**Product**
- A flat brushless gimbal motor for one pan or tilt axis, sold bare, without drive or encoder board.

**Who needs it and why**
- Builders of camera and sensor gimbals bolt it into their own frames.
- They need smooth slow motion, no backlash and an axis that turns freely by hand when the power is off.

**Performance**
- 1.26 N m continuous at 372 rpm, in still air at 25 °C with no heat sink.
- 4.11 N m stalled for 5 s, followed by a minute's rest.
- 534 rpm without load from 36 V.
- Customers' drives give 2 A rms continuously and 6 A rms for 5 s.
- Endless rotation, in any attitude.
- Payload 5 kg, balanced about the axis, its weight taken at the output face.
- Output run-out at most 0.1 mm, turned by hand at room temperature.

**Size and mass**
- At most 100 mm across and 42 mm long, without the leads.
- At most 700 g.

**Must fit**
- Fixed side: a flat bracket with six M4 screws on a 56 mm circle.
- Output: six M4 screws on a 48 mm circle and a 37 mm spigot up to 4 mm long.
- Customer's encoder board: 49 mm across, 1 mm thick, six M2 cap screws on a 46.5 mm circle. It must sit below the bracket face. Its chip is 1.2 mm high and reads a 6 x 2.5 mm disc magnet on the axis from 0.5 to 2 mm away.
- Three phase leads with tinned ends, at least 25 mm free, that survive a 50 N pull.

**Environment and safety**
- Dry, sheltered use, starting from -10 °C.
- Insulation test at 500 V.

**Business**
- 1,500 a year.
- Build cost near 70 euros, for a selling price of about 150 euros.
- We have general machining, sheet metal, moulding, winding and assembly. Suppliers nearby cast, forge, stamp, cut gears, plate and stock standard parts.

The designer's answer:

**What the axis has to carry**

A balanced 5 kg payload asks little torque to hold, but it puts 49 N on the output face in any direction. The motor must also give 1.26 N m without end and 4.11 N m for 5 s. At 372 rpm the continuous rating is 1.26 x 39 rad/s = 49 W at the shaft.

**No gears, and the rotor outside**

A 5:1 gear stage would let a small motor give 0.25 N m at 1,860 rpm. Its teeth need play, and its friction spoils free turning by hand. The motor therefore drives the payload directly.

Torque then grows with the square of the air gap's radius. With the rotor inside, 9.5 mm of teeth and yoke and a 1.5 mm housing lie outside the gap. Even at the 100 mm limit the gap is then at a radius of 39 mm. With the rotor outside, a 90 mm motor has it at 40.5 mm, which gives 8 % more torque from a smaller body. Growing this layout to 100 mm would take its mass from near 600 g to about 740 g, over the limit. I stay at 90 mm.

**Slots, poles and turns**

The core has 36 slots and faces 42 magnets. Their lowest common multiple is 252, so the cogging steps are many and small. With 24 poles there would be only 72, and each pole's larger flux would need a rotor ring about 3.2 mm thick instead of 1.8 mm.

The core is 81 mm across and 15.05 mm long. Magnets 2.2 mm thick leave a 0.47 mm gap, where I estimate 1.03 T. Each tooth carries 26 turns, so a phase has 12 x 26 = 312. The phase constant is 2 x 312 x 0.93 x 1.03 T x 0.0407 m x 0.015 m = 0.365 V s/rad. That makes 0.77 N m per ampere rms and 15.1 rpm/V, or 544 rpm at 36 V. A 27th turn would drop the speed to 524 rpm, so 26 is the most that the speed allows, and it asks the least current: 1.6 A for the continuous torque and 5.3 A at stall.

The slots are only 3 mm wide at the root. A moulded liner with 0.5 mm walls would take a third of that, so I fuse a 0.2 mm epoxy coat on the core.

**Heat**

The 0.45 mm wire gives about 1.5 ohm a phase. At 1.7 A, a little more than the torque asks, the copper loss is 3 x 1.7² x 1.5 = 13 W cold and 16 W warm. At an estimated 3.7 K/W the winding settles near 86 °C. The core's iron loss, at 372 / 60 x 21 = 130 Hz, is not yet in that sum. A stall from there is estimated to reach 125 °C on average, and in a phase that stands at its peak current, which takes twice the heat at about 6 % more resistance, 86 + 2 x 39 x 1.06 = 169 °C. Class F is good for 155 °C and would fall 14 °C short, so wire, core coat, varnish, sleeves and epoxy are class H, good for 180 °C. No temperature sensor is fitted, so the customer's drive must limit current and time.

**Bearings in the core's bore**

The bearing pack is 17.5 mm long. Behind the core it would make the motor about 55 mm long, so it goes inside. A single crossed-roller bearing would take the overhung load in one ring, but at several times the price of two stock 6807 bearings. The cost aim decides for the pair.

Their centres are 10.5 mm apart, and the output face is 13.5 mm beyond the front one. The front bearing sees 49 x 24 / 10.5 = 112 N and the rear one 63 N, against a rating of 3.6 kN.

The rear outer ring is bonded against a shoulder in the stator carrier and locates the rotor. The front one slides, and a wave washer pushes it outward with 130 N. That is 2.5 times the weight of payload and rotor, so the balls stay loaded in any attitude. A 3.5 mm spacer between the inner rings sets the washer's height at 2 mm. A ring nut clamps inner rings and spacer against the hub's collar.

**The fixed side**

The aluminium base is 8.2 mm thick. A recess 49.5 mm across and 3.2 mm deep takes the encoder board, with the M2 heads 0.2 mm below the bracket face. In a 3 mm recess they would be only just flush. The hub runs 1 mm beyond the board. The encoder magnet sits in a stainless holder, 1.1 mm from the chip. Outside the bolt circle a trough leaves a 2 mm web and makes room for splices and leads. A flat bracket covers the window in the web, so the window also opens through the base's rim, and the leads leave sideways. The bracket's M4 screws may enter 7.5 mm at most, because the carrier lies behind their holes.

**The turning side**

The magnets sit in a ring of mild steel, which returns their flux: 4.5 / 2 x 1.03 / 1.8 = 1.3 T. The aluminium end plate has a comb that spaces the magnets. Its thick 56 mm boss takes the payload straight to the hub through six M3 screws, so the 1.2 mm web outside the boss carries only the ring and magnets, and their torque. The payload's threads are blind, and no screw can reach a coil. The register is 4.2 mm deep and 37 mm wide, at most 0.025 mm over and never under, so that a full-size spigot goes in.

**What 1,500 a year pays for**

Base, carrier, hub, end plate, ring, nut, spacer and magnet holder are turned from bar or tube, and milled or drilled where needed. Dies for cast housings would have to be paid off over few pieces, and the bearing seats would still need turning.

The laminations are different. There are 43 in a motor, so 64,500 a year, each with about 1.1 m of edge. Laser cutting would mean 70 km of cut a year. A progressive die earns its price here.

Bearings, magnets, washer, screws and pins are bought.

**Leads that take a pull**

Each 0.9 mm lead is soldered to its phase inside a glass fibre sleeve. Beside the window in the base, nearly 8 mm of two leads and over 17 mm of the third lie in epoxy on carrier, core and coils. The smaller bonded surface is π x 0.9 x 8 = 23 mm², so a 50 N pull asks 2.2 MPa of it and does not reach the solder.

**Assembly and service**

The laminations are bonded, coated and wound, and the core is bonded on the carrier. The leads are bedded, the rear bearing is bonded in and the washer is laid in from the other side. Hub, front bearing, spacer, end plate, ring and magnets make up the rotor. It goes in from the output side in a guided fixture, because the magnets pull hard. The nut is tightened from the rear, then the base goes on with six M3 screws. The motor is now held by its base, and register and output face get their last cut with the rotor turning in its own bearings. The chips are sucked off, and the cut faces stay bare of anodising. The encoder magnet is glued in last.

For service the base comes off with a hex key, and the nut frees the rotor as long as the front bearing slides. Once that is bonded, hub and bearings stay in the stator, and the six hub screws free end plate, ring and magnets. A burnt winding means a new stator, and the run-out must then be measured again. A second cut would widen the register, so if the run-out is over 0.1 mm, end plate, ring and magnets must be new too.

**Check against the brief**

- Size: met, 90 mm across of 100 mm and 37.2 mm long of 42 mm.
- Mass: estimated at 540 g; a sum over the pieces comes nearer 600 g. Both are under 700 g; to be weighed.
- Torque, speed and current: 1.26 N m needs 1.6 A of the 2 A available without end, 4.11 N m needs 5.3 A of the 6 A available, and the no-load speed works out at 544 rpm. All rest on the estimated gap flux; to be tested.
- Continuous and stall heating: class F would fall 14 °C short at stall, and the class H fitted has only an estimated 11 °C to spare, less what the iron loss adds. That loss has to be worked out before release; both to be tested.
- Smooth slow motion: the cogging is to be tested.
- Payload: met for the bearings, 112 N against 3.6 kN. The short span is the price of a flat motor, and a payload further out raises the load quickly.
- Free and endless turning: endless is met, with no stops. No gears or brake hold the axis, but how freely it turns by hand isn't shown: the drag of cogging and preloaded bearings is to be measured.
- No backlash: missed. The drive has none, but the front bearing's sliding fit has 0.03 mm of play, so the output face can shift 0.07 mm when the side load reverses, and about 0.14 mm at 80 °C. The preload needs that play, but it is backlash. The front ring must be bonded too, while the washer presses on it; its preload when warm has to be worked out, and the nut alone will no longer free the rotor.
- Run-out: not assured by the fits, which can add up to about 0.13 mm at their limits. Register and output face are therefore finished last, with the rotor turning in its own bearings: one more cut on each motor. To be tested on every motor.
- Starting at -10 °C: unbonded, the front ring keeps about 0.014 mm of play; bonded, it is squeezed as the seat shrinks, so its preload has to be worked out cold too; to be tested.
- Bracket, payload and encoder board: met, with six M4 threads on 56 mm, six on 48 mm and six M2 on 46.5 mm. The leads pass a flat bracket through the open rim. Board and screw heads take 1 + 2 = 3 mm of the 3.2 mm recess. The register is toleranced upward only and is 0.2 mm deeper than the longest spigot; without that allowance a full-size spigot could jam. The magnet's holder runs 0.3 mm from the chip, and the magnet's 1.1 mm lies within the 0.5 to 2 mm that the chip can read.
- Leads: length met, with about 30 mm outside the rim for the 25 mm asked. Cut for a way out through the bracket's face, the shortest would keep only about 20 mm there. The pull is to be tested.
- 500 V insulation: to be tested.
- Dry use: met. The lead window is open, so the motor suits nothing wetter.
- Cost: not costed, so the 70 euros aimed at aren't shown; pieces, winding and the last cut must be priced before release. Direct drive, stock bearings and tooling for the laminations alone serve it.

**Open points**

- The model that follows doesn't have the bonded front ring, whose preload has to be worked out first, warm and cold.
- This holds up its release, and so do the iron loss and the cost, which are still to be worked out.

design.py (build123d, millimetres) builds the pieces and their assembly, and ends with product, the parts list, where each made piece names the folder of its shop programs. Its other words: bodies: what moves as one, the first standing still; joins: how the copies of a body hold; joints: a tree, each at 0 in the pose drawn; flexible: thin and springy; cables: drawn only; order: each copy with the way it comes from, and how far; show: about six seconds of the product at work; stands: false if it is held, hung or bolted down; mounted: what a wall, door or bench holds; part_of: the larger machine; in_place: wound, tied or threaded where it sits; yearly: how many are made in a year; spec: the ratings, loads, sizes and flows of such a product; drives: what moves each axis; tools: tool points with their payload; tolerances: datums, sizes and fits that matter, by piece.

FILE: design.py
"""Gimbal motor: a gearless outrunner with 36 slots and 42 poles."""
import math

from build123d import *


# The motor's axis is Z, which runs from the base to the output; +X points to the lead window.
MOTOR_D = 90
MOTOR_L = 37.2
RIM_L = 31.2  # from the base face to the far edge of the rotor ring
WINDOW_ANGLE = 75  # of the lead window, below the horizontal
BREAK = 0.2  # broken edge
LEAD_IN = 0.3
GLUE = 0.02  # play of a bearing ring that is bonded or clamped
SLIDE = 0.03  # play of the outer ring that slides: 0.01 at -20 C and 0.06 at 80 C, as the aluminium round it grows
SLIP = 0.04  # play of a pilot
TAP_DRILL = {2: 1.6, 2.5: 2.05, 3: 2.5, 4: 3.3}
PITCH = {2: 0.4, 2.5: 0.45, 3: 0.5, 4: 0.7}
TAP_LEAD = 1.5  # pitches of a bottoming tap that cut no full thread
TAP_ROOM = 1.7  # pitches of drilled hole under the tap's tip
TAP_CHAMFER = 0.1

# Base
BASE_T = 8.2
BASE_CHAMFER = 0.5
RECESS_D, RECESS_DEPTH = 49.5, 3.2
OPENING_D = 42.5
PILOT_D, PILOT_DEPTH = 50, 2
TROUGH_ID, TROUGH_OD, BASE_WEB = 63, 87, 2  # room for the leads and their splices
SCREWS, SCREW_M, SCREW_L, SCREW_CLEAR = 6, 3, 10, 3.4
SCREW_HEAD_D, SCREW_HEAD_H, SCREW_KEY = 5.5, 3, 2.5  # ISO 4762 M3
BASE_SCREW_PCD, COUNTERBORE_D = 55, 6.2
COUNTERBORE_DEPTH = SCREW_HEAD_H + 0.4  # DIN 974-1: the heads stay under the mounting face
MOUNT_M, MOUNT_PCD, MOUNT_ANGLE = 4, 56, 30  # for screws that enter 7.5 at most
# The buyer's encoder board, 49 across, lies on the floor of the recess; on a board 1 thick the screw heads stay 0.2 below the base face
SENSOR_M, SENSOR_PCD, SENSOR_RELIEF_D = 2, 46.5, 4.2  # the reliefs take ISO 4762 and ISO 7045 M2 heads
BOARD_GAP = 1  # running clearance from the board's seat to the hub
WINDOW_L, WINDOW_W, WINDOW_R, WINDOW_AT = 15.5, 9, 3, 37
DOWEL_D, DOWEL_L, DOWEL_SLIP_D = 2, 6, 2.1  # ISO 2338
DOWEL_DEPTH, DOWEL_ROOM = DOWEL_L / 2, 0.6
BASE_DOWEL_ANGLE = 15

# Bearings 6807-ZZ and their preload
BEARING_D, BEARING_OD, BEARING_B = 35, 47, 7
BALL_D, BALLS = 3, 24
BALL_PCD = (BEARING_D + BEARING_OD) / 2
SHIELD_T, SHIELD_SUNK, SHIELD_ID = 0.3, 0.4, 39.5
# The nut clamps both inner rings and their spacer against the hub's collar. The rear outer ring is bonded against the carrier's
# shoulder and locates the rotor; the front one slides, pushed away from the shoulder by the wave washer
SHOULDER_D, SHOULDER_W = 43, 1.5
ABUTMENT_D = 38.4  # of collar, spacer and nut, which touch the inner rings only
WASHER_ID, WASHER_OD, WASHER_T, WASHER_WAVES = 42, 46.6, 0.6, 4
WASHER_FREE, WASHER_H, PRELOAD = 3, 2, 130  # height when free and as fitted; newtons, 2.5 times the weight of payload and rotor
SPACER_L = SHOULDER_W + WASHER_H

# Ring nut, M35 x 0.75
NUT_OD, NUT_T, NUT_PITCH, NUT_SINK_D = 42, 4.5, 0.75, 36.2
NUT_NOSE = 0.5
NUT_HOLES, NUT_HOLE_D, NUT_PCD, NUT_ANGLE = 4, 2.2, 39, 57

# Stator core
SLOTS, LAMINATIONS, LAMINATION_T = 36, 43, 0.35
CORE_OD, CORE_ID, CORE_FLAT = 81, 62, 30.6
TOOTH_W, TOOTH_ROOT, TOOTH_NECK, TOOTH_TIP = 2.8, 33, 39.2, 39.8
SLOT_OPENING, SLOT_R = 1.6, 0.3
FIRST_TOOTH = -15
EPOXY, EPOXY_ID, EPOXY_OD = 0.2, 64.6, 80.6
STACK_L = LAMINATIONS * LAMINATION_T
SLOT_PITCH = 360 / SLOTS

# Winding: 312 turns a phase in star give 3.0 ohm between leads, 15.1 rpm/V and 0.77 N m/A rms
WINDING = "AabBCcaABbcC" * 3  # phase of each tooth, small letters reversed
PHASES = {"A": (7, -1), "B": (-4, 1), "C": (11, -1)}  # first tooth, and the way round the core
WIRE_D, WIRE_PITCH, TURN_R = 0.45, 0.49, 0.25  # bare wire, which fills 44 % of a slot; turn to turn; over enamel and varnish
TURNS, COIL_T = 9, 1.34  # three nested layers of 9, 8 and 9 turns, and their depth
COIL_R, COIL_BEND, COIL_TAIL = 36.7, 0.4, 0.8
COIL_W = (TURNS - 1) * WIRE_PITCH + 2 * TURN_R
COIL_INNER = COIL_R - COIL_W / 2
SLEEVE_D, SLEEVE_L, SLEEVE_BORE, SLEEVE_R = 2.1, 9, 1.5, COIL_R - 2 * WIRE_PITCH
STAR_TOOTH = 20  # the star point's sleeve is glued on this tooth's coil
SPLICE_TOOTH = {phase: first + 2 * way for phase, (first, way) in PHASES.items()}  # and each lead's on these
SLEEVE_TEETH = [*SPLICE_TOOTH.values(), STAR_TOOTH]
LINK_R, LINK_STEP = 32.6, 0.5  # the links between coil pairs lie on the yoke, in three layers beside the carrier's collar
RISER_R = 32.9  # where a phase's ends climb onto the coils
BRIDGE_H, BRIDGE_BEND = 1.8, 1.6  # the wire between the two coils of a pair
SLEEVE_REACH = 9  # degrees from a sleeve's middle to where its wires are clear of it

# Leads
LEAD_D, TINNED_D = 0.9, 0.7
PASSING_R, PASSING_Z = 33.7, 6.9  # lead C passes inside the splice of lead A
BED_FROM, BED_TO = 15, 45  # degrees to each side of the window: nearly 8 mm of each lead are bonded, which hold 100 N
BED_R, BED_COVER, BED_SLOPE = 37.6, 0.5, 1.2

# Stator carrier
COLLAR_D, COLLAR_T = 64, 2
SPIGOT_L = 1.6
SEAT_PLAY = 0.1  # bond line to the core
CORE_SEAT_D, CARRIER_FLAT = CORE_ID - SEAT_PLAY, CORE_FLAT - SEAT_PLAY / 2
REAR_SEAT_D, FRONT_SEAT_D, SPIGOT_D = BEARING_OD + GLUE, BEARING_OD + SLIDE, PILOT_D - SLIP
CARRIER_THREAD = 6.5
POCKET_PCD, POCKET_W, POCKET_ARC, POCKET_DEPTH = 54.5, 5, 36, 14

# Hub
JOURNAL_D = BEARING_D - GLUE
JOURNAL_BAND = [-0.005, 0.011]  # makes it 35 g6, fine turned
SPACER_ID = JOURNAL_D + SLIP
HUB_THREAD_L, HUB_CREST_D = 6.5, 34.9  # the crests are turned down so that the bearings slide over them
HUB_COLLAR_D, HUB_COLLAR_T = ABUTMENT_D, 2.5
HUB_BORE_D, HUB_WALL = 23, 7
HUB_CHAMBER_D, HUB_CHAMBER_L = 30, 8.5  # the bore is widened between the two sets of tapped holes
HUB_HOLES, HUB_HOLE_M, HUB_HOLE_PCD, HUB_HOLE_ANGLE, HUB_HOLE_DEPTH = 4, 2.5, 24, 45, 4.5
HUB_SCREW_PCD, HUB_THREAD, HUB_DOWEL_ANGLE, HUB_DOWEL_DEPTH = 29, 7.5, 30, 4
HOLDER_D, HOLDER_L, HOLDER_PRESS, HOLDER_STOP_D = 9.5, 5, 0.03, 8
HOLDER_OD = HOLDER_D + HOLDER_PRESS
ENCODER_D, ENCODER_T, ENCODER_SEAT_D = 6, 2.5, 6.1
HOLDER_SUNK = 0.5  # a TSSOP-14 angle chip on the board, 1.2 high and 8.1 across its corners, runs 0.3 clear of the holder
ENCODER_SUNK = 0.8  # in its holder, 1.1 from that chip: shallow enough to be read

# Rotor ring and magnets
RIM_GAP = 0.7
RING_ID, RING_SEAT_D = 86.4, 88.2
RING_GLUE = 0.05  # play of the end plate's bonded seat: the aluminium grows 0.06 more than the steel at 80 C
POLES, MAGNET_W, MAGNET_T, MAGNET_L = 42, 4.5, 2.2, 15
MAGNET_GLUE = 0.03

# End plate
PLATE_T, PLATE_WEB, PLATE_RIM_ID = 3, 1.2, 84.4
BOSS_D, BOSS_CHAMFER = 56, 0.5
REGISTER_D, REGISTER_DEPTH, PLATE_BORE_D = 37, 4.2, 20  # for a spigot up to 4 long
REGISTER_BAND = [0, 0.025]  # 37 H7, finished last with the rotor turning in its own bearings
PLATE_OD, HUB_SEAT_D, HUB_SEAT_DEPTH = RING_SEAT_D - RING_GLUE, HUB_COLLAR_D + SLIP, 1.5
LOAD_M, LOAD_PCD, LOAD_THREAD, LOAD_ANGLE = 4, 48, 6, 30  # full thread for the payload's screws, 1.5 d
LOAD_DEPTH = LOAD_THREAD + TAP_LEAD * PITCH[LOAD_M]
PLATE_DOWEL_HOLE = DOWEL_L - HUB_DOWEL_DEPTH + DOWEL_ROOM / 2  # blind, so that the pin is captive
SINK_D, SINK_HEAD_D, SINK_KEY = 6.9, 6.72, 2  # ISO 10642 M3
FINGER_L, FINGER_OD, FINGER_GAP, FINGER_LEAD_IN = 6, 86.2, 4.6, 0.5
RIBS, RIB_W, RIB_ID, RIB_OD, RIB_R = 6, 2.5, 56, 84, 4.5

# Stations along the axis, from the base face
HUB_Z = RECESS_DEPTH + BOARD_GAP
HOLDER_Z = HUB_Z + HOLDER_SUNK
NUT_Z = HUB_Z + 1
REAR_BEARING_Z = NUT_Z + NUT_T
SPACER_Z = REAR_BEARING_Z + BEARING_B
WASHER_Z = SPACER_Z + SHOULDER_W
FRONT_BEARING_Z = SPACER_Z + SPACER_L
HUB_COLLAR_Z = FRONT_BEARING_Z + BEARING_B
STACK_Z = BASE_T + COLLAR_T
STACK_MID = STACK_Z + STACK_L / 2
RING_Z = BASE_T + RIM_GAP
PLATE_Z = STACK_Z + MAGNET_L
HUB_SCREW_Z = MOTOR_L - REGISTER_DEPTH - (SINK_D - SINK_HEAD_D) / 2
CARRIER_L = HUB_COLLAR_Z - BASE_T
SHOULDER_Z = SPACER_Z - BASE_T  # in the carrier
JOURNAL_L = HUB_COLLAR_Z - HUB_Z
HUB_L = JOURNAL_L + HUB_COLLAR_T
RING_L = RIM_L - RING_Z
LAND_FROM, LAND_TO = STACK_Z - RING_Z - LEAD_IN, PLATE_Z - RING_Z  # the magnets' land in the ring
PLATE_L, PLATE_RIM_L = MOTOR_L - PLATE_Z, RIM_L - PLATE_Z
PLATE_INSIDE = PLATE_RIM_L - PLATE_T
COIL_HALF = STACK_L / 2 + EPOXY + COIL_BEND + COIL_T
COIL_FINISH = (COIL_R + (TURNS - 2) * WIRE_PITCH / 2, TOOTH_W / 4, -COIL_HALF - COIL_TAIL)
COIL_Z, YOKE_Z = STACK_MID - COIL_HALF, STACK_Z - EPOXY  # the coils' ends, and the coated yoke beside them
START_Z = YOKE_Z - COIL_BEND - TURN_R  # a coil's first turn leaves it here, toward the axis
SLEEVE_Z = COIL_Z - SLEEVE_D / 2

UP = (Align.CENTER, Align.CENTER, Align.MIN)
DOWN = (Align.CENTER, Align.CENTER, Align.MAX)


def polar(r, degrees):
    return r * math.cos(math.radians(degrees)), r * math.sin(math.radians(degrees))


def rims(part, *places):
    """The round edges about the axis, each given as (diameter, z)."""
    return [e for e in part.edges().filter_by(GeomType.CIRCLE) if math.hypot(e.arc_center.X, e.arc_center.Y) < 1e-3
            and any(abs(2 * e.radius - d) < 1e-3 and abs(e.arc_center.Z - z) < 1e-3 for d, z in places)]


def face_at(z, up):
    """A plane to drill from: its normal points along +Z if up is 1, along -Z if it is -1."""
    return Plane((0, 0, z), x_dir=(1, 0, 0), z_dir=(0, 0, up))


def hole_circle(z, up, pcd, count, angle=0):
    return [face_at(z, up).location * Pos(*polar(pcd / 2, up * (angle + k * 360 / count))) for k in range(count)]


def drilled_depth(m, thread):
    return round(thread + TAP_ROOM * PITCH[m], 1)


def blind_thread(m, thread):
    """A tapped hole at the current locations, with the drilled hole under it."""
    CounterSinkHole(m / 2, m / 2 + TAP_CHAMFER, thread, 90)
    Cylinder(TAP_DRILL[m] / 2, drilled_depth(m, thread), align=DOWN, mode=Mode.SUBTRACT)


def make_base():
    with BuildPart() as base:
        Cylinder(MOTOR_D / 2, BASE_T, align=UP)
        Cylinder(RECESS_D / 2, RECESS_DEPTH, align=UP, mode=Mode.SUBTRACT)
        Cylinder(OPENING_D / 2, BASE_T, align=UP, mode=Mode.SUBTRACT)
        with Locations((0, 0, BASE_T)):
            Cylinder(PILOT_D / 2, PILOT_DEPTH, align=DOWN, mode=Mode.SUBTRACT)
        chamfer(rims(base, (MOTOR_D, 0)), BASE_CHAMFER)
        chamfer(rims(base, (MOTOR_D, BASE_T), (RECESS_D, 0), (OPENING_D, RECESS_DEPTH)), BREAK)
        chamfer(rims(base, (PILOT_D, BASE_T)), LEAD_IN)
        with BuildSketch(Plane.XY.offset(BASE_WEB)):  # trough
            Circle(TROUGH_OD / 2)
            Circle(TROUGH_ID / 2, mode=Mode.SUBTRACT)
        extrude(amount=BASE_T, mode=Mode.SUBTRACT)
        chamfer(rims(base, (TROUGH_ID, BASE_T)), LEAD_IN)
        with BuildSketch():  # counterbores and the reliefs for the encoder board's screws, open to the recess
            with PolarLocations(BASE_SCREW_PCD / 2 - COUNTERBORE_D / 2, SCREWS):
                SlotCenterToCenter(COUNTERBORE_D, COUNTERBORE_D)
            with PolarLocations(SENSOR_PCD / 2, SCREWS, MOUNT_ANGLE):
                Circle(SENSOR_RELIEF_D / 2)
        extrude(amount=RECESS_DEPTH, mode=Mode.SUBTRACT)
        with BuildSketch():  # lead window, open through the rim so that a flat bracket can't close it
            with Locations((WINDOW_AT, 0)):
                RectangleRounded(WINDOW_W, WINDOW_L, WINDOW_R)
                Rectangle(MOTOR_D / 2, WINDOW_L, align=(Align.MIN, Align.CENTER))
        extrude(amount=BASE_T, mode=Mode.SUBTRACT)
        with Locations(hole_circle(0, -1, BASE_SCREW_PCD, SCREWS)):
            CounterBoreHole(SCREW_CLEAR / 2, COUNTERBORE_D / 2, COUNTERBORE_DEPTH)
        with Locations(hole_circle(0, -1, MOUNT_PCD, SCREWS, MOUNT_ANGLE)):
            CounterSinkHole(MOUNT_M / 2, MOUNT_M / 2 + TAP_CHAMFER, BASE_T, 90)
        with Locations(hole_circle(RECESS_DEPTH, -1, SENSOR_PCD, SCREWS, MOUNT_ANGLE)):
            Cylinder(SENSOR_M / 2, BASE_T, align=DOWN, mode=Mode.SUBTRACT)
        with Locations(hole_circle(BASE_T, 1, MOUNT_PCD, 1, BASE_DOWEL_ANGLE)):
            CounterSinkHole(DOWEL_SLIP_D / 2, DOWEL_SLIP_D / 2 + LEAD_IN, DOWEL_DEPTH + DOWEL_ROOM, 90)
    return base.part


def make_stator_carrier():
    with BuildPart() as carrier:
        Cylinder(CORE_SEAT_D / 2, CARRIER_L, align=UP)
        Cylinder(COLLAR_D / 2, COLLAR_T, align=UP)
        Cylinder(SPIGOT_D / 2, SPIGOT_L, align=DOWN)
        Hole(SHOULDER_D / 2)
        with Locations((0, 0, SHOULDER_Z)):  # seats for two 6807 bearings
            Cylinder(REAR_SEAT_D / 2, CARRIER_L, align=DOWN, mode=Mode.SUBTRACT)
        with Locations((0, 0, SHOULDER_Z + SHOULDER_W)):
            Cylinder(FRONT_SEAT_D / 2, CARRIER_L, align=UP, mode=Mode.SUBTRACT)
        chamfer(rims(carrier, (CORE_SEAT_D, CARRIER_L), (FRONT_SEAT_D, CARRIER_L), (REAR_SEAT_D, -SPIGOT_L), (SPIGOT_D, -SPIGOT_L)), LEAD_IN)
        chamfer(rims(carrier, (COLLAR_D, 0)), BREAK)
        with Locations((CARRIER_FLAT, 0, COLLAR_T)):  # flat that keys the core
            Box(COLLAR_D, COLLAR_D, CARRIER_L, align=(Align.MIN, Align.CENTER, Align.MIN), mode=Mode.SUBTRACT)
        with BuildSketch(Plane.XY.offset(CARRIER_L)):  # lightening pockets between the screws
            with PolarLocations(0, SCREWS, MOUNT_ANGLE):
                SlotArc(Edge.make_circle(POCKET_PCD / 2, start_angle=-POCKET_ARC / 2, end_angle=POCKET_ARC / 2), POCKET_W)
        extrude(amount=-POCKET_DEPTH, mode=Mode.SUBTRACT)
        with Locations(hole_circle(0, -1, BASE_SCREW_PCD, SCREWS)):
            blind_thread(SCREW_M, CARRIER_THREAD)
        with Locations(hole_circle(0, -1, MOUNT_PCD, 1, BASE_DOWEL_ANGLE)):
            CounterSinkHole(DOWEL_D / 2, DOWEL_D / 2 + LEAD_IN, DOWEL_DEPTH + DOWEL_ROOM, 90)
    return carrier.part


def slot_outline(coat=0):
    """Corners (x, y, radius) of the slot that lies along +X, narrowed by a coat; it runs out past the core."""
    def on_flank(along):
        p = Vector(along, -TOOTH_W / 2 - coat).rotate(Axis.Z, SLOT_PITCH / 2)
        return p.X, p.Y

    lip = SLOT_OPENING / 2 - coat
    side = [(*on_flank(TOOTH_ROOT + coat), SLOT_R - coat), (*on_flank(TOOTH_NECK - coat), SLOT_R - coat), (TOOTH_TIP - coat, lip, SLOT_R + coat), (CORE_OD / 2 + 0.5, lip, SLOT_R)]
    return [(x, -y, r) for x, y, r in side] + side[::-1]


def slot_sketch(coat=0):
    corners = slot_outline(coat)
    with BuildSketch() as slot:
        Polygon(*[c[:2] for c in corners], align=None)
        for x, y, r in corners:
            fillet(slot.vertices().sort_by_distance((x, y, 0))[0], r)
    return slot.sketch


def core_sketch():
    slot = slot_sketch()
    with BuildSketch() as core:
        Circle(CORE_OD / 2)
        Circle(CORE_ID / 2, mode=Mode.SUBTRACT)
        with Locations((CORE_FLAT, 0)):  # flat that keys it on the carrier
            Rectangle(TOOTH_ROOT - CORE_FLAT, CORE_ID / 4, align=(Align.MIN, Align.CENTER))
        with PolarLocations(0, SLOTS):
            add(slot, mode=Mode.SUBTRACT)
    return core.sketch


def make_lamination():  # its coat of bonding varnish is left off
    core = core_sketch()
    with BuildPart() as lamination:
        extrude(core, amount=LAMINATION_T)
    return lamination.part


def make_slot_insulation():  # epoxy fused on the teeth and both ends of the stack
    core, slot = core_sketch(), slot_sketch(EPOXY)
    with BuildPart() as coat:
        with BuildSketch(Plane.XY.offset(-EPOXY)):
            Circle(EPOXY_OD / 2)
            Circle(EPOXY_ID / 2, mode=Mode.SUBTRACT)
            with PolarLocations(0, SLOTS):
                add(slot, mode=Mode.SUBTRACT)
        extrude(amount=STACK_L + 2 * EPOXY)
        extrude(core, amount=STACK_L, dir=(0, 0, 1), mode=Mode.SUBTRACT)
    return coat.part


def make_coil():  # 26 turns round the tooth on +X, as one solid with the outer layer turn by turn
    flank = TOOTH_W / 2 + EPOXY
    with BuildPart() as coil:
        with BuildSketch(Plane.YZ) as former:
            RectangleRounded(2 * flank, STACK_L + 2 * (EPOXY + COIL_BEND), COIL_BEND)
        with BuildSketch() as turns:
            with Locations((COIL_R, flank)):
                Rectangle(COIL_W, COIL_T - TURN_R, align=(Align.CENTER, Align.MIN))
            with Locations((COIL_R, flank + COIL_T - TURN_R)):
                with GridLocations(WIRE_PITCH, 0, TURNS, 1):
                    Circle(TURN_R)
        sweep(turns.sketch, Plane.YZ * former.sketch_local.wire())
        with Locations(COIL_FINISH):
            Cylinder(WIRE_D / 2, COIL_TAIL + WIRE_D, align=UP)
    return coil.part


def make_splice_sleeve():  # insulates wire ends that are twisted and soldered together
    with BuildPart() as sleeve:
        Cylinder(SLEEVE_D / 2, SLEEVE_L)
        fillet(sleeve.edges().filter_by(GeomType.CIRCLE), BREAK)
        Hole(SLEEVE_BORE / 2)
    return sleeve.part


def tooth_angle(tooth):
    return FIRST_TOOTH + tooth * SLOT_PITCH


def spot(r, angle, z):
    return Vector(*polar(r, angle), z)


def sleeve_on(tooth):
    """The middle of a sleeve that lies across the end of this tooth's coil; its Z points to the next tooth."""
    return Rot(0, 0, tooth_angle(tooth)) * Pos(SLEEVE_R, 0, SLEEVE_Z) * Rot(-90, 0, 0)


def in_sleeve(tooth, side, off=0):
    """Points from the joint in a sleeve's middle out to one of its mouths, off its axis."""
    return [(sleeve_on(tooth) * Pos(off, 0, side * k * SLEEVE_L / 6)).position for k in range(4)]


def along(r, z, start, end):
    """Points round the axis between two angles, without the two ends."""
    count = max(round(4 * abs(end - start) / SLOT_PITCH), 1)
    return [spot(r, start + (end - start) * k / count, z) for k in range(1, count)]


def off_coil(tooth, way, r, z):
    """From a coil's start a wire turns through a quarter circle to run round the axis at r and z; also the angle reached."""
    bend = COIL_INNER - r
    reach = way * math.degrees(bend / r)
    turn = [polar(1, a) for a in (0, 30, 60, 90)]
    return [spot(COIL_INNER - bend * s, tooth_angle(tooth) + reach * (1 - c), START_Z + (z - START_Z) * s) for c, s in turn], tooth_angle(tooth) + reach


def coil_pairs(phase):
    """The teeth of a phase in the order in which they are wound, two neighbours at a time."""
    first, way = PHASES[phase]
    teeth = [k for k in range(first, first + way * SLOTS, way) if WINDING[k % SLOTS].upper() == phase]
    return list(zip(teeth[::2], teeth[1::2]))


def to_sleeve(tooth, way, sleeve, off=0):
    """A phase's end: from a coil's start up onto the ends of the coils, and along them into a sleeve."""
    points, angle = off_coil(tooth, way, RISER_R, COIL_Z)
    z = COIL_Z - WIRE_PITCH
    climb = [spot(r, angle + way * k * SLOT_PITCH / 3, z) for k, r in ((1, RISER_R + 2 * WIRE_D), (2, SLEEVE_R + off - WIRE_D))]
    mouth = tooth_angle(sleeve) - way * SLEEVE_REACH
    run = along(SLEEVE_R + off, z + WIRE_PITCH / 2, angle + way * SLOT_PITCH * 3 / 4, mouth)
    return Spline(*points, *climb, *run, *in_sleeve(sleeve, -way, off)[::-1])


def phase_wires(phase):
    """From the lead's splice through six coil pairs in series to the star point; each pair is bridged at its finishes."""
    (first, way), pairs, layer = PHASES[phase], coil_pairs(phase), list(PHASES).index(phase)
    wires = [to_sleeve(first, way, SPLICE_TOOTH[phase])]
    for pair in pairs:
        a, b = ((Vector(COIL_FINISH) + (0, 0, STACK_MID)).rotate(Axis.Z, tooth_angle(k)) for k in pair)
        rise = Vector(0, 0, -BRIDGE_H)
        wires.append(FilletPolyline(a, a + rise, b + rise, b, radius=BRIDGE_BEND).wire())
    z = YOKE_Z - (layer + 0.5) * LINK_STEP
    for (_, a), (b, _) in zip(pairs, pairs[1:]):
        (out, start), (back, end) = off_coil(a, way, LINK_R, z), off_coil(b, -way, LINK_R, z)
        wires.append(Spline(*out, *along(LINK_R, z, start, end), *back[::-1]))
    return [*wires, to_sleeve(pairs[-1][1] % SLOTS, -way, STAR_TOOTH, (1 - layer) * WIRE_PITCH)]


def bedded_lead(phase):
    """A lead from its joint to where it leaves the epoxy, beside the window."""
    tooth, way = SPLICE_TOOTH[phase], PHASES[phase][1]
    angle, end = tooth_angle(tooth) + way * SLEEVE_REACH, -way * (BED_FROM - SLOT_PITCH / 3)
    run = along(SLEEVE_R, SLEEVE_Z, angle, end) if abs(angle) < BED_TO else along(PASSING_R, PASSING_Z, angle + way * SLEEVE_REACH, end)
    return Spline(*in_sleeve(tooth, way), *run)


def lead_bed(start, phases):
    """Epoxy that bonds leads, a splice and the links under them to the carrier's collar, the yoke and four coils."""
    top = SLEEVE_Z - SLEEVE_D / 2 - BED_COVER
    wires = [(LEAD_D, bedded_lead(phase)) for phase in phases] + [(WIRE_D, wire) for phase in PHASES for wire in phase_wires(phase)]
    with BuildPart() as bed:
        with BuildSketch(Plane.XZ.rotated((0, 0, start))):
            Polygon((COLLAR_D / 2, YOKE_Z), (COLLAR_D / 2, BASE_T), (COLLAR_D / 2 + BED_SLOPE, top), (BED_R - BED_SLOPE, top), (BED_R, top + BED_SLOPE),
                    (BED_R, COIL_Z), (COIL_INNER, COIL_Z), (COIL_INNER, YOKE_Z), align=None)
        bead = revolve(axis=Axis.Z, revolution_arc=BED_TO - BED_FROM)
        with Locations(sleeve_on(SPLICE_TOOTH[phases[0]])):
            Cylinder(SLEEVE_D / 2 + GLUE, SLEEVE_L + GLUE, mode=Mode.SUBTRACT)
        for d, wire in wires:
            if any(bead.is_inside(wire @ (k / 20)) for k in range(21)):
                with BuildSketch(Plane(wire @ 0, z_dir=wire % 0)):
                    Circle(d / 2)
                sweep(path=wire, mode=Mode.SUBTRACT)
    return bed.part


def make_left_lead_bed():
    return lead_bed(BED_FROM, "AC")


def make_right_lead_bed():
    return lead_bed(-BED_TO, "B")


def bearing_ring(bore, outer):
    with BuildSketch(Plane.XZ) as section:
        with Locations(((bore + outer) / 4, BEARING_B / 2)):
            Rectangle((outer - bore) / 2, BEARING_B)
        chamfer(section.vertices(), LEAD_IN)
        with Locations((BALL_PCD / 2, BEARING_B / 2)):
            Circle(BALL_D * 0.52, mode=Mode.SUBTRACT)
    return section.sketch


def make_bearing_outer_ring():  # with its two shields
    section = bearing_ring(BALL_PCD + BALL_D * 0.6, BEARING_OD)
    with BuildPart() as ring:
        revolve(section, Axis.Z)
        with BuildSketch(Plane.XZ):
            with Locations((SHIELD_ID / 2, BEARING_B / 2)):
                with GridLocations(0, BEARING_B - 2 * SHIELD_SUNK - SHIELD_T, 1, 2):
                    Rectangle(BALL_D, SHIELD_T, align=(Align.MIN, Align.CENTER))
        revolve(axis=Axis.Z)
    return ring.part


def make_bearing_inner_ring():
    section = bearing_ring(BEARING_D, BALL_PCD - BALL_D * 0.6)
    with BuildPart() as ring:
        revolve(section, Axis.Z)
    return ring.part


def make_bearing_balls():  # in their cage
    with BuildPart() as balls:
        with BuildSketch(Plane.XZ):
            with Locations((BALL_PCD / 2, BEARING_B / 2 + BALL_D * 0.2)):
                Rectangle(BALL_D * 0.35, BALL_D * 0.8)
        revolve(axis=Axis.Z)
        with Locations((0, 0, BEARING_B / 2)):
            with PolarLocations(BALL_PCD / 2, BALLS):
                Sphere(BALL_D / 2)
    return balls.part


def make_wave_washer():  # at its working height
    wave = (WASHER_H - WASHER_T) / 2
    inner, outer = (Edge.make_spline([(*polar(d / 2, a), wave + wave * math.cos(math.radians(WASHER_WAVES * a))) for a in range(0, 360, 9)], periodic=True) for d in (WASHER_ID, WASHER_OD))
    with BuildPart() as washer:
        extrude(Face.make_surface_from_curves(inner, outer), amount=WASHER_T, dir=(0, 0, 1))
    return washer.part


def make_bearing_spacer():  # its length sets the washer's height
    with BuildPart() as spacer:
        Cylinder(ABUTMENT_D / 2, SPACER_L, align=UP)
        Hole(SPACER_ID / 2)
        chamfer(rims(spacer, (ABUTMENT_D, 0), (ABUTMENT_D, SPACER_L)), BREAK)
        chamfer(rims(spacer, (SPACER_ID, 0), (SPACER_ID, SPACER_L)), LEAD_IN)
    return spacer.part


def make_hub():
    with BuildPart() as hub:
        Cylinder(JOURNAL_D / 2, JOURNAL_L, align=UP)  # journal for two 6807 bearings, threaded M35 x 0.75 at its end
        with Locations((0, 0, HUB_L)):
            Cylinder(HUB_COLLAR_D / 2, HUB_COLLAR_T, align=DOWN)
            Cylinder(HUB_BORE_D / 2, HUB_L - HUB_WALL, align=DOWN, mode=Mode.SUBTRACT)
        with Locations((0, 0, HUB_WALL)):
            Cylinder(HUB_CHAMBER_D / 2, HUB_CHAMBER_L, align=UP, mode=Mode.SUBTRACT)
        Cylinder(HOLDER_STOP_D / 2, HUB_WALL, align=UP, mode=Mode.SUBTRACT)
        Cylinder(HOLDER_D / 2, HOLDER_SUNK + HOLDER_L, align=UP, mode=Mode.SUBTRACT)
        chamfer(rims(hub, (JOURNAL_D, 0), (HUB_COLLAR_D, HUB_L), (HUB_BORE_D, HUB_L), (HOLDER_D, 0)), LEAD_IN)
        with Locations(hole_circle(0, -1, HUB_HOLE_PCD, HUB_HOLES, HUB_HOLE_ANGLE)):
            blind_thread(HUB_HOLE_M, HUB_HOLE_DEPTH)
        with Locations(hole_circle(HUB_L, 1, HUB_SCREW_PCD, SCREWS)):
            blind_thread(SCREW_M, HUB_THREAD)
        with Locations(hole_circle(HUB_L, 1, HUB_SCREW_PCD, 1, HUB_DOWEL_ANGLE)):
            CounterSinkHole(DOWEL_D / 2, DOWEL_D / 2 + LEAD_IN, HUB_DOWEL_DEPTH + DOWEL_ROOM, 90)
    return hub.part


def make_ring_nut():
    with BuildPart() as nut:
        Cylinder(NUT_OD / 2, NUT_T - NUT_NOSE, align=UP)
        Cylinder(ABUTMENT_D / 2, NUT_T, align=UP)  # nose that seats on the rear inner ring
        with Locations(face_at(0, -1)):
            CounterSinkHole(BEARING_D / 2, NUT_SINK_D / 2, NUT_T, 90)  # M35 x 0.75
        chamfer(rims(nut, (NUT_OD, 0), (NUT_OD, NUT_T - NUT_NOSE)), BREAK)
        with PolarLocations(NUT_PCD / 2, NUT_HOLES):  # for a pin spanner
            Hole(NUT_HOLE_D / 2)
    return nut.part


def make_magnet_holder():
    with BuildPart() as holder:
        Cylinder(HOLDER_OD / 2, HOLDER_L, align=UP)
        Cylinder(ENCODER_SEAT_D / 2, ENCODER_SUNK + ENCODER_T, align=UP, mode=Mode.SUBTRACT)
        chamfer(rims(holder, (HOLDER_OD, 0)), BREAK)
        chamfer(rims(holder, (HOLDER_OD, HOLDER_L), (ENCODER_SEAT_D, 0)), LEAD_IN)
    return holder.part


def make_encoder_magnet():
    with BuildPart() as magnet:
        Cylinder(ENCODER_D / 2, ENCODER_T, align=UP)
        chamfer(magnet.edges().filter_by(GeomType.CIRCLE), BREAK)
    return magnet.part


def make_rotor_ring():
    with BuildPart() as ring:
        Cylinder(MOTOR_D / 2, RING_L, align=UP)
        Hole(RING_ID / 2)
        Cylinder(RING_SEAT_D / 2, LAND_FROM, align=UP, mode=Mode.SUBTRACT)
        with Locations((0, 0, LAND_TO)):
            Cylinder(RING_SEAT_D / 2, RING_L, align=UP, mode=Mode.SUBTRACT)  # seat for the end plate
        chamfer(rims(ring, (MOTOR_D, 0), (MOTOR_D, RING_L)), BREAK)
        chamfer(rims(ring, (RING_ID, LAND_FROM), (RING_SEAT_D, RING_L)), LEAD_IN)
    return ring.part


def make_rotor_magnet():  # an arc segment on +X
    outer = RING_ID / 2 - MAGNET_GLUE
    with BuildPart() as magnet:
        with BuildSketch():
            Circle(outer)
            Circle(outer - MAGNET_T, mode=Mode.SUBTRACT)
            Rectangle(RING_ID, MAGNET_W, align=(Align.MIN, Align.CENTER), mode=Mode.INTERSECT)
        extrude(amount=MAGNET_L)
        chamfer(magnet.edges(), BREAK)
    return magnet.part


def finger_gap():
    """The room for the magnet on +X, which widens at the fingers' tips."""
    side = [(FINGER_GAP / 2, 0), (FINGER_GAP / 2, FINGER_LEAD_IN - FINGER_L), (FINGER_GAP / 2 + FINGER_LEAD_IN, -FINGER_L)]
    with BuildPart() as gap:
        with BuildSketch(Plane.YZ.offset(FINGER_OD / 2)):
            Polygon(*side, *[(-y, z) for y, z in side[::-1]], align=None)
        extrude(amount=FINGER_GAP / 2, both=True)
    return gap.part


def make_end_plate():
    gap = finger_gap()
    with BuildPart() as plate:
        Cylinder(PLATE_OD / 2, PLATE_RIM_L, align=UP)
        Cylinder(BOSS_D / 2, PLATE_L, align=UP)
        Cylinder(PLATE_RIM_ID / 2, PLATE_INSIDE, align=UP, mode=Mode.SUBTRACT)
        Cylinder(HUB_SEAT_D / 2, PLATE_INSIDE + HUB_SEAT_DEPTH, align=UP, mode=Mode.SUBTRACT)
        Hole(PLATE_BORE_D / 2)
        with Locations((0, 0, PLATE_L)):
            Cylinder(REGISTER_D / 2, REGISTER_DEPTH, align=DOWN, mode=Mode.SUBTRACT)
        chamfer(rims(plate, (BOSS_D, PLATE_L)), BOSS_CHAMFER)
        chamfer(rims(plate, (PLATE_OD, 0), (PLATE_OD, PLATE_RIM_L), (HUB_SEAT_D, PLATE_INSIDE), (REGISTER_D, PLATE_L), (PLATE_BORE_D, PLATE_L - REGISTER_DEPTH)), LEAD_IN)
        with BuildSketch():  # comb that spaces the magnets and keeps them upright
            Circle(FINGER_OD / 2)
            Circle(PLATE_RIM_ID / 2, mode=Mode.SUBTRACT)
        extrude(amount=-FINGER_L)
        with PolarLocations(0, POLES):
            add(gap, mode=Mode.SUBTRACT)
        with BuildSketch(Plane.XY.offset(PLATE_INSIDE)) as pockets:  # between the ribs
            Circle(RIB_OD / 2)
            Circle(RIB_ID / 2, mode=Mode.SUBTRACT)
            with PolarLocations(0, RIBS, LOAD_ANGLE):
                Rectangle(MOTOR_D, RIB_W, align=(Align.MIN, Align.CENTER), mode=Mode.SUBTRACT)
            fillet(pockets.vertices(), RIB_R)
        extrude(amount=PLATE_T - PLATE_WEB, mode=Mode.SUBTRACT)
        with Locations(hole_circle(PLATE_L - REGISTER_DEPTH, 1, HUB_SCREW_PCD, SCREWS)):
            CounterSinkHole(SCREW_CLEAR / 2, SINK_D / 2, PLATE_L, 90)
        with Locations(hole_circle(PLATE_INSIDE + HUB_SEAT_DEPTH, -1, HUB_SCREW_PCD, 1, HUB_DOWEL_ANGLE)):
            CounterSinkHole(DOWEL_SLIP_D / 2, DOWEL_SLIP_D / 2 + LEAD_IN, PLATE_DOWEL_HOLE, 90)
        with Locations(hole_circle(PLATE_L, 1, LOAD_PCD, SCREWS, LOAD_ANGLE)):
            blind_thread(LOAD_M, LOAD_DEPTH)
    return plate.part


def make_base_screw():  # ISO 4762 M3 x 10
    with BuildPart() as screw:
        Cylinder(SCREW_HEAD_D / 2, SCREW_HEAD_H, align=UP)
        Cylinder(SCREW_M / 2, SCREW_L, align=DOWN)
        chamfer(rims(screw, (SCREW_HEAD_D, SCREW_HEAD_H), (SCREW_M, -SCREW_L)), LEAD_IN)
        with BuildSketch(Plane.XY.offset(SCREW_HEAD_H)):
            RegularPolygon(SCREW_KEY / 2, 6, major_radius=False)
        extrude(amount=-0.55 * SCREW_HEAD_H, mode=Mode.SUBTRACT)
    return screw.part


def make_hub_screw():  # ISO 10642 M3 x 10
    with BuildPart() as screw:
        Cylinder(SCREW_M / 2, SCREW_L, align=DOWN)
        Cone(SCREW_M / 2, SINK_HEAD_D / 2, (SINK_HEAD_D - SCREW_M) / 2, align=DOWN)
        chamfer(rims(screw, (SCREW_M, -SCREW_L)), LEAD_IN)
        with BuildSketch():
            RegularPolygon(SINK_KEY / 2, 6, major_radius=False)
        extrude(amount=-0.65 * SINK_KEY, mode=Mode.SUBTRACT)
    return screw.part


def make_dowel_pin():  # ISO 2338 2 x 6
    with BuildPart() as pin:
        Cylinder(DOWEL_D / 2, DOWEL_L, align=UP)
        chamfer(pin.edges().filter_by(GeomType.CIRCLE), BREAK)
    return pin.part


MOTOR = Location((0, 0, MOTOR_D / 2), (-90, 0, 0)) * Rot(0, 0, WINDOW_ANGLE)


def at(z, angle=0, r=0):
    """A place in the motor: z from the base face, turned from the lead window, r from the axis."""
    return MOTOR * Rot(0, 0, angle) * Pos(r, 0, z)


def copies(name, count):
    return [f"{name}-{k + 1}" for k in range(count)]


def points_on(wire):
    """A wire's way in the product's frame, in short steps."""
    count = math.ceil(wire.length / 0.8)
    return [[round(v, 2) for v in (MOTOR * Pos(wire @ (k / count))).position] for k in range(count + 1)]


def cable(d, finish, points):
    return {"d": d, "finish": finish, "through": [["stator", p] for p in points]}


def lead(phase, bends, tip):
    """From its splice through the epoxy that takes any pull, and out of the window to the tinned end."""
    bends, tip = [[[round(v, 2) for v in (MOTOR * Pos(*p)).position] for p in part] for part in (bends, tip)]
    return [cable(LEAD_D, "copper", points_on(bedded_lead(phase)) + bends), cable(TINNED_D, "tin", [bends[-1], *tip])]

TO_BASE, TO_OUTPUT = [0, -1, 0], [0, 1, 0]

# The leads as they are bent, with X toward the window and Z along the axis: the way from the epoxy under the coils' bridges
# and out through the open rim, and the tinned end. About 30 of each lies outside the rim
LEADS = {
    "A": ([[35.2, 6.6, 6.5], [35.9, 5, 5.2], [37.3, 4.2, 4], [39.5, 4, 3.4], [43, 4, 3.2], [49, 4.3, 3.2], [57, 5, 3.2], [65, 5.8, 3.2]],
          [[70, 6.3, 3.2], [75, 6.8, 3.2]]),
    "B": ([[35.2, -6.6, 6.5], [35.9, -5, 5.2], [37.3, -4.2, 4], [39.5, -4, 3.4], [43, -4, 3.2], [49, -4.3, 3.2], [57, -5, 3.2], [65, -5.8, 3.2]],
          [[70, -6.3, 3.2], [75, -6.8, 3.2]]),
    "C": ([[33.3, 5.6, 6.6], [33.9, 3.2, 5.9], [35.2, 1.3, 4.9], [37.2, 0.4, 4], [40, 0.1, 3.5], [44, 0, 3.2], [50, 0, 3.2], [58, 0, 3.2], [66, 0, 3.2]],
          [[70.5, 0, 3.2], [75, 0, 3.2]]),
}

if __name__ == "__main__":
    base_screw, hub_screw, dowel_pin = make_base_screw(), make_hub_screw(), make_dowel_pin()
    lamination, coil, sleeve, magnet = make_lamination(), make_coil(), make_splice_sleeve(), make_rotor_magnet()
    outer_ring, inner_ring, balls = make_bearing_outer_ring(), make_bearing_inner_ring(), make_bearing_balls()
    screw_angles = [k * 360 / SCREWS for k in range(SCREWS)]
    bearings = [at(REAR_BEARING_Z), at(FRONT_BEARING_Z)]
    assembly = Compound(children=[
        at(0) * make_base(),  # Base-1
        *[at(COUNTERBORE_DEPTH, a, BASE_SCREW_PCD / 2) * Rot(180, 0, 0) * base_screw for a in screw_angles],  # Base screw
        at(BASE_T) * make_stator_carrier(),  # Stator carrier-1
        at(BASE_T - DOWEL_DEPTH, BASE_DOWEL_ANGLE, MOUNT_PCD / 2) * dowel_pin,  # Dowel pin-1
        *[at(STACK_Z + k * LAMINATION_T) * lamination for k in range(LAMINATIONS)],  # Lamination
        at(STACK_Z) * make_slot_insulation(),  # Slot insulation-1
        *[at(STACK_MID, tooth_angle(k)) * coil for k in range(SLOTS)],  # Coil
        *[MOTOR * sleeve_on(k) * sleeve for k in SLEEVE_TEETH],  # Splice sleeve
        at(0) * make_left_lead_bed(),  # Left lead bed-1
        at(0) * make_right_lead_bed(),  # Right lead bed-1
        *[place * outer_ring for place in bearings],  # Bearing outer ring
        *[place * balls for place in bearings],  # Bearing balls
        *[place * inner_ring for place in bearings],  # Bearing inner ring
        at(SPACER_Z) * make_bearing_spacer(),  # Bearing spacer-1
        at(HUB_Z) * make_hub(),  # Hub-1
        at(HUB_Z + HUB_L - HUB_DOWEL_DEPTH, HUB_DOWEL_ANGLE, HUB_SCREW_PCD / 2) * dowel_pin,  # Dowel pin-2
        at(PLATE_Z) * make_end_plate(),  # End plate-1
        *[at(HUB_SCREW_Z, a, HUB_SCREW_PCD / 2) * hub_screw for a in screw_angles],  # Hub screw
        at(RING_Z) * make_rotor_ring(),  # Rotor ring-1
        *[at(STACK_Z, k * 360 / POLES) * magnet for k in range(0, POLES, 2)],  # North magnet
        *[at(STACK_Z, k * 360 / POLES) * magnet for k in range(1, POLES, 2)],  # South magnet
        at(WASHER_Z) * make_wave_washer(),  # Wave washer-1
        at(NUT_Z, NUT_ANGLE) * make_ring_nut(),  # Ring nut-1
        at(HOLDER_Z) * make_magnet_holder(),  # Magnet holder-1
        at(HOLDER_Z + ENCODER_SUNK) * make_encoder_magnet(),  # Encoder magnet-1
    ])

laminations, coils, sleeves = copies("Lamination", LAMINATIONS), copies("Coil", SLOTS), copies("Splice sleeve", len(SLEEVE_TEETH))
magnets = copies("North magnet", POLES // 2) + copies("South magnet", POLES // 2)
beds = ["Left lead bed-1", "Right lead bed-1"]
BED = "epoxy resin staking compound, class H, black"
BEARING = "thin section bearing 6807-ZZ, 35 x 47 x 7, radial, shielded, 3.6 kN"
MAGNET = f"neodymium arc magnet N42H, {MAGNET_L} x {MAGNET_W} x {MAGNET_T}, epoxy coated"
OUTPUT = [0, MOTOR_L, MOTOR_D / 2]

product = {
    "name": "Brushless gimbal motor",
    "yearly": 1500,
    "pieces": {
        "Base": {"folder": "base", "material": "aluminium 6061-T6", "finish": "black anodised"},
        "Stator carrier": {"folder": "stator_carrier", "material": "aluminium 6061-T6", "finish": "black anodised"},
        "Lamination": {"folder": "lamination", "material": "electrical steel M270-35A", "finish": "steel"},
        "Hub": {"folder": "hub", "material": "aluminium 6061-T6", "finish": "aluminium",
                "threads": [{"male": True, "d": BEARING_D, "pitch": NUT_PITCH, "from": [0, 0, 0], "to": [0, 0, HUB_THREAD_L]}]},
        "Ring nut": {"folder": "ring_nut", "material": "aluminium 6061-T6", "finish": "aluminium",
                     "threads": [{"male": False, "d": BEARING_D, "pitch": NUT_PITCH, "from": [0, 0, 0], "to": [0, 0, NUT_T]}]},
        "Bearing spacer": {"folder": "bearing_spacer", "material": "aluminium 6061-T6", "finish": "aluminium"},
        "Magnet holder": {"folder": "magnet_holder", "material": "stainless steel 303", "finish": "stainless steel"},
        "End plate": {"folder": "end_plate", "material": "aluminium 6061-T6", "finish": "black anodised"},
        "Rotor ring": {"folder": "rotor_ring", "material": "mild steel S235", "finish": "black paint"},
        # Powder, wire and compound are bought as stock, and get their shape on the core: the maker coats it, winds the coils and beds the leads
        "Slot insulation": {"bought": "epoxy resin insulating powder, class H, fused 0.2 thick", "material": "epoxy resin", "finish": "black plastic", "grams": 4},
        "Coil": {"bought": f"enamelled copper winding wire {WIRE_D}, class H, 1.1 m", "material": "copper", "finish": "copper", "grams": 1.6},
        "Splice sleeve": {"bought": f"varnished glass fibre sleeving, class H, bore {SLEEVE_BORE}, {SLEEVE_L} long", "material": "glass fibre", "finish": "black plastic", "grams": 0.03},
        "Left lead bed": {"bought": f"{BED}, 0.24 ml", "material": "epoxy resin", "finish": "black plastic", "grams": 0.35},
        "Right lead bed": {"bought": f"{BED}, 0.25 ml", "material": "epoxy resin", "finish": "black plastic", "grams": 0.37},
        "North magnet": {"bought": f"{MAGNET}, north inside", "material": "neodymium", "finish": "dark grey paint", "grams": 1.11},
        "South magnet": {"bought": f"{MAGNET}, south inside", "material": "neodymium", "finish": "dark grey paint", "grams": 1.11},
        "Encoder magnet": {"bought": f"neodymium disc magnet N35H, {ENCODER_D} x {ENCODER_T}, magnetised across its diameter", "material": "neodymium", "finish": "nickel", "grams": 0.53},
        "Bearing outer ring": {"bought": BEARING, "material": "bearing steel", "finish": "ground steel", "grams": 13.5},
        "Bearing inner ring": {"bought": BEARING, "material": "bearing steel", "finish": "ground steel", "grams": 10.5},
        "Bearing balls": {"bought": BEARING, "material": "steel balls in a steel cage", "finish": "bright steel", "grams": 3},
        "Wave washer": {"bought": f"wave spring washer for a {BEARING_OD} bearing bore, {WASHER_OD} x {WASHER_ID} x {WASHER_T}, free height {WASHER_FREE}, {PRELOAD} N at {WASHER_H}",
                        "material": "spring steel", "finish": "blackened steel", "grams": 1.5, "flexible": True},  # of narrow section, so that it clears the inner ring
        "Base screw": {"bought": "ISO4762 M3x10", "finish": "blackened steel"},
        "Hub screw": {"bought": "ISO10642 M3x10", "finish": "blackened steel"},
        "Dowel pin": {"bought": "ISO2338 2x6"},  # a push fit, captive between two blind holes
    },
    "bodies": {
        "stator": ["Base-1"],
        "rotor": ["Hub-1", "End plate-1", "Rotor ring-1", "Dowel pin-2", "Bearing spacer-1", "Ring nut-1", "Magnet holder-1", "Encoder magnet-1",
                  *copies("Bearing inner ring", 2), *copies("Hub screw", SCREWS), *magnets],
    },
    "joins": [
        *[[a, b, "glue"] for a, b in zip(laminations, laminations[1:])],  # bonding varnish
        *[[a, "Stator carrier-1", "glue"] for a in laminations],  # the flat keys the core as well
        *[["Slot insulation-1", a, "glue"] for a in laminations],  # the powder is fused on
        *[[c, "Slot insulation-1", "glue"] for c in coils],  # class H impregnating varnish
        *[[s, coils[k], "glue"] for s, k in zip(sleeves, SLEEVE_TEETH)],  # class H epoxy
        *[[bed, under, "glue"] for bed in beds for under in ("Stator carrier-1", "Slot insulation-1")],
        *[[bed, s, "glue"] for bed, s in zip(beds, sleeves)],
        ["Bearing outer ring-1", "Stator carrier-1", "glue"],  # the rear one only: the front outer ring slides under the wave washer
        ["Bearing inner ring-2", "Hub-1", "glue"], ["Bearing spacer-1", "Hub-1", "glue"],  # retaining compound keeps them on while the rotor goes in
        ["Ring nut-1", "Hub-1", "glue"],  # tightened to 15 N m on the inner rings; threadlocker keeps it so, whichever way the rotor turns
        *[[s, "Stator carrier-1", "glue"] for s in copies("Base screw", SCREWS)],  # medium threadlocker, which a key undoes
        *[[s, "Hub-1", "glue"] for s in copies("Hub screw", SCREWS)],  # medium threadlocker
        ["End plate-1", "Rotor ring-1", "glue"],  # retaining compound
        *[[m, "Rotor ring-1", "glue"] for m in magnets],
        ["Magnet holder-1", "Hub-1", "press"], ["Encoder magnet-1", "Magnet holder-1", "glue"],
    ],
    "joints": [{"name": "pan", "type": "hinge", "on": "stator", "moves": "rotor", "at": OUTPUT, "axis": TO_OUTPUT}],
    "drives": [{"joint": "pan", "by": ["Coil-1", "North magnet-1"], "rated": 1.26, "peak": 4.11, "speed": 534 * 6, "brake": False}],
    "tools": [{"on": "End plate-1", "at": OUTPUT, "payload_kg": 5}],
    # Supply: one rail, three phases from the buyer's field-oriented drive, 36 V; the drive limits the current and stops the motor.
    # Rated, without end: 2.1 A as a block current, which is 1.7 A rms, 1.3 N m and 13 W cold. In still air at 25 C with no heat sink (3.7 K/W) the winding reaches 86 C.
    # Stall, for 5 s and then a minute's rest: 6.6 A, which is 5.4 A rms and 4.1 N m. It takes the warm winding to 125 C on average, and a phase at its peak current to 169 C of class H's 180. It needs 28 V there.
    # Each 0.9 mm lead feeds twelve coils in series, and the three phases meet in the star point. No brake, sensor, board or fan is fitted.
    # A phase is one unbroken wire, wound the other way round on the reversed teeth; all coils are drawn alike
    "cables": [
        *[part for phase, (bends, tip) in LEADS.items() for part in lead(phase, bends, tip)],
        *[cable(WIRE_D, "copper", points_on(wire)) for phase in PHASES for wire in phase_wires(phase)],  # varnished down with the coils
    ],
    "order": [
        {"put": ["Stator carrier-1"]},
        {"group": "wound core", "steps": [
            {"put": laminations[:1]},
            *[{"put": [sheet], "from": TO_OUTPUT, "travel": 5} for sheet in laminations[1:]],
            {"put": ["Slot insulation-1"], "in_place": "poured"},  # sprayed on the hot stack as powder
            *[{"put": [coils[k % SLOTS]], "in_place": "wound"} for phase in PHASES for pair in coil_pairs(phase) for k in pair],
            {"put": sleeves, "from": TO_BASE, "travel": 10},  # each is first slid over its joint, then laid down
        ]},
        {"put": ["@wound core"], "from": TO_OUTPUT, "travel": 30},
        {"put": beds, "in_place": "poured"},  # with the leads held in a jig as they will stand in the window
        {"put": ["Bearing outer ring-1", "Bearing balls-1", "Bearing inner ring-1"], "from": TO_BASE, "travel": 20},
        {"put": ["Wave washer-1"], "from": TO_OUTPUT, "travel": 15},
        {"group": "rotor", "steps": [
            {"put": ["Hub-1"]},
            {"put": ["Magnet holder-1"], "from": TO_BASE, "travel": 10},
            {"put": ["Bearing outer ring-2", "Bearing balls-2", "Bearing inner ring-2"], "from": TO_BASE, "travel": 30},
            {"put": ["Bearing spacer-1"], "from": TO_BASE, "travel": 20},
            {"put": ["Dowel pin-2"], "from": TO_OUTPUT, "travel": 10},
            {"group": "bell", "steps": [
                {"put": ["End plate-1"]},
                {"put": ["Rotor ring-1"], "from": TO_BASE, "travel": 20},
                {"put": magnets, "from": TO_BASE, "travel": 25},  # through a plastic comb in the ring's mouth, which stays until the glue has set
            ]},
            {"put": ["@bell"], "from": TO_OUTPUT, "travel": 30},
            {"put": copies("Hub screw", SCREWS), "from": TO_OUTPUT, "travel": 15},
        ]},
        {"put": ["@rotor"], "from": TO_OUTPUT, "travel": 40},
        {"put": ["Ring nut-1"], "from": TO_BASE, "travel": 10},
        {"put": ["Dowel pin-1"], "from": TO_BASE, "travel": 10},
        {"put": ["Base-1"], "from": TO_BASE, "travel": 15},
        {"put": copies("Base screw", SCREWS), "from": TO_BASE, "travel": 20},
        {"put": ["Encoder magnet-1"], "from": TO_BASE, "travel": 10},
    ],
    "show": [
        {"move": {"pan": 100}, "seconds": 1.2},
        {"move": {"pan": -100}, "seconds": 1.6},
        {"move": {"pan": 0}, "seconds": 0.8},
        {"move": {"pan": 720}, "seconds": 2.4, "steady": True},
    ],
    "stands": False,
    "mounted": ["Base-1"],
    "part_of": "pan and tilt gimbal",
    "tolerances": {
        "Hub": {"features": [{"at": [JOURNAL_D / 2, 0, JOURNAL_L - BEARING_B], "size": JOURNAL_BAND, "ra": 0.8}]},
        "End plate": {"features": [{"at": [REGISTER_D / 2, 0, PLATE_L - REGISTER_DEPTH / 2], "size": REGISTER_BAND, "ra": 1.6}]},
    },
    "spec": {
        "grams": 540,
        "size": [MOTOR_D, MOTOR_L, MOTOR_D],
        "volts": 36,
        "watts": 49,
        "mates": [["Base-1", f"PCD {MOUNT_PCD}"], ["End plate-1", f"PCD {LOAD_PCD}"]],
        "loads": [{"joint": "pan", "newton_metres": 4.11}, {"on": "End plate-1", "newtons": 49, "way": [0, 0, -1], "at": OUTPUT}],
    },
}
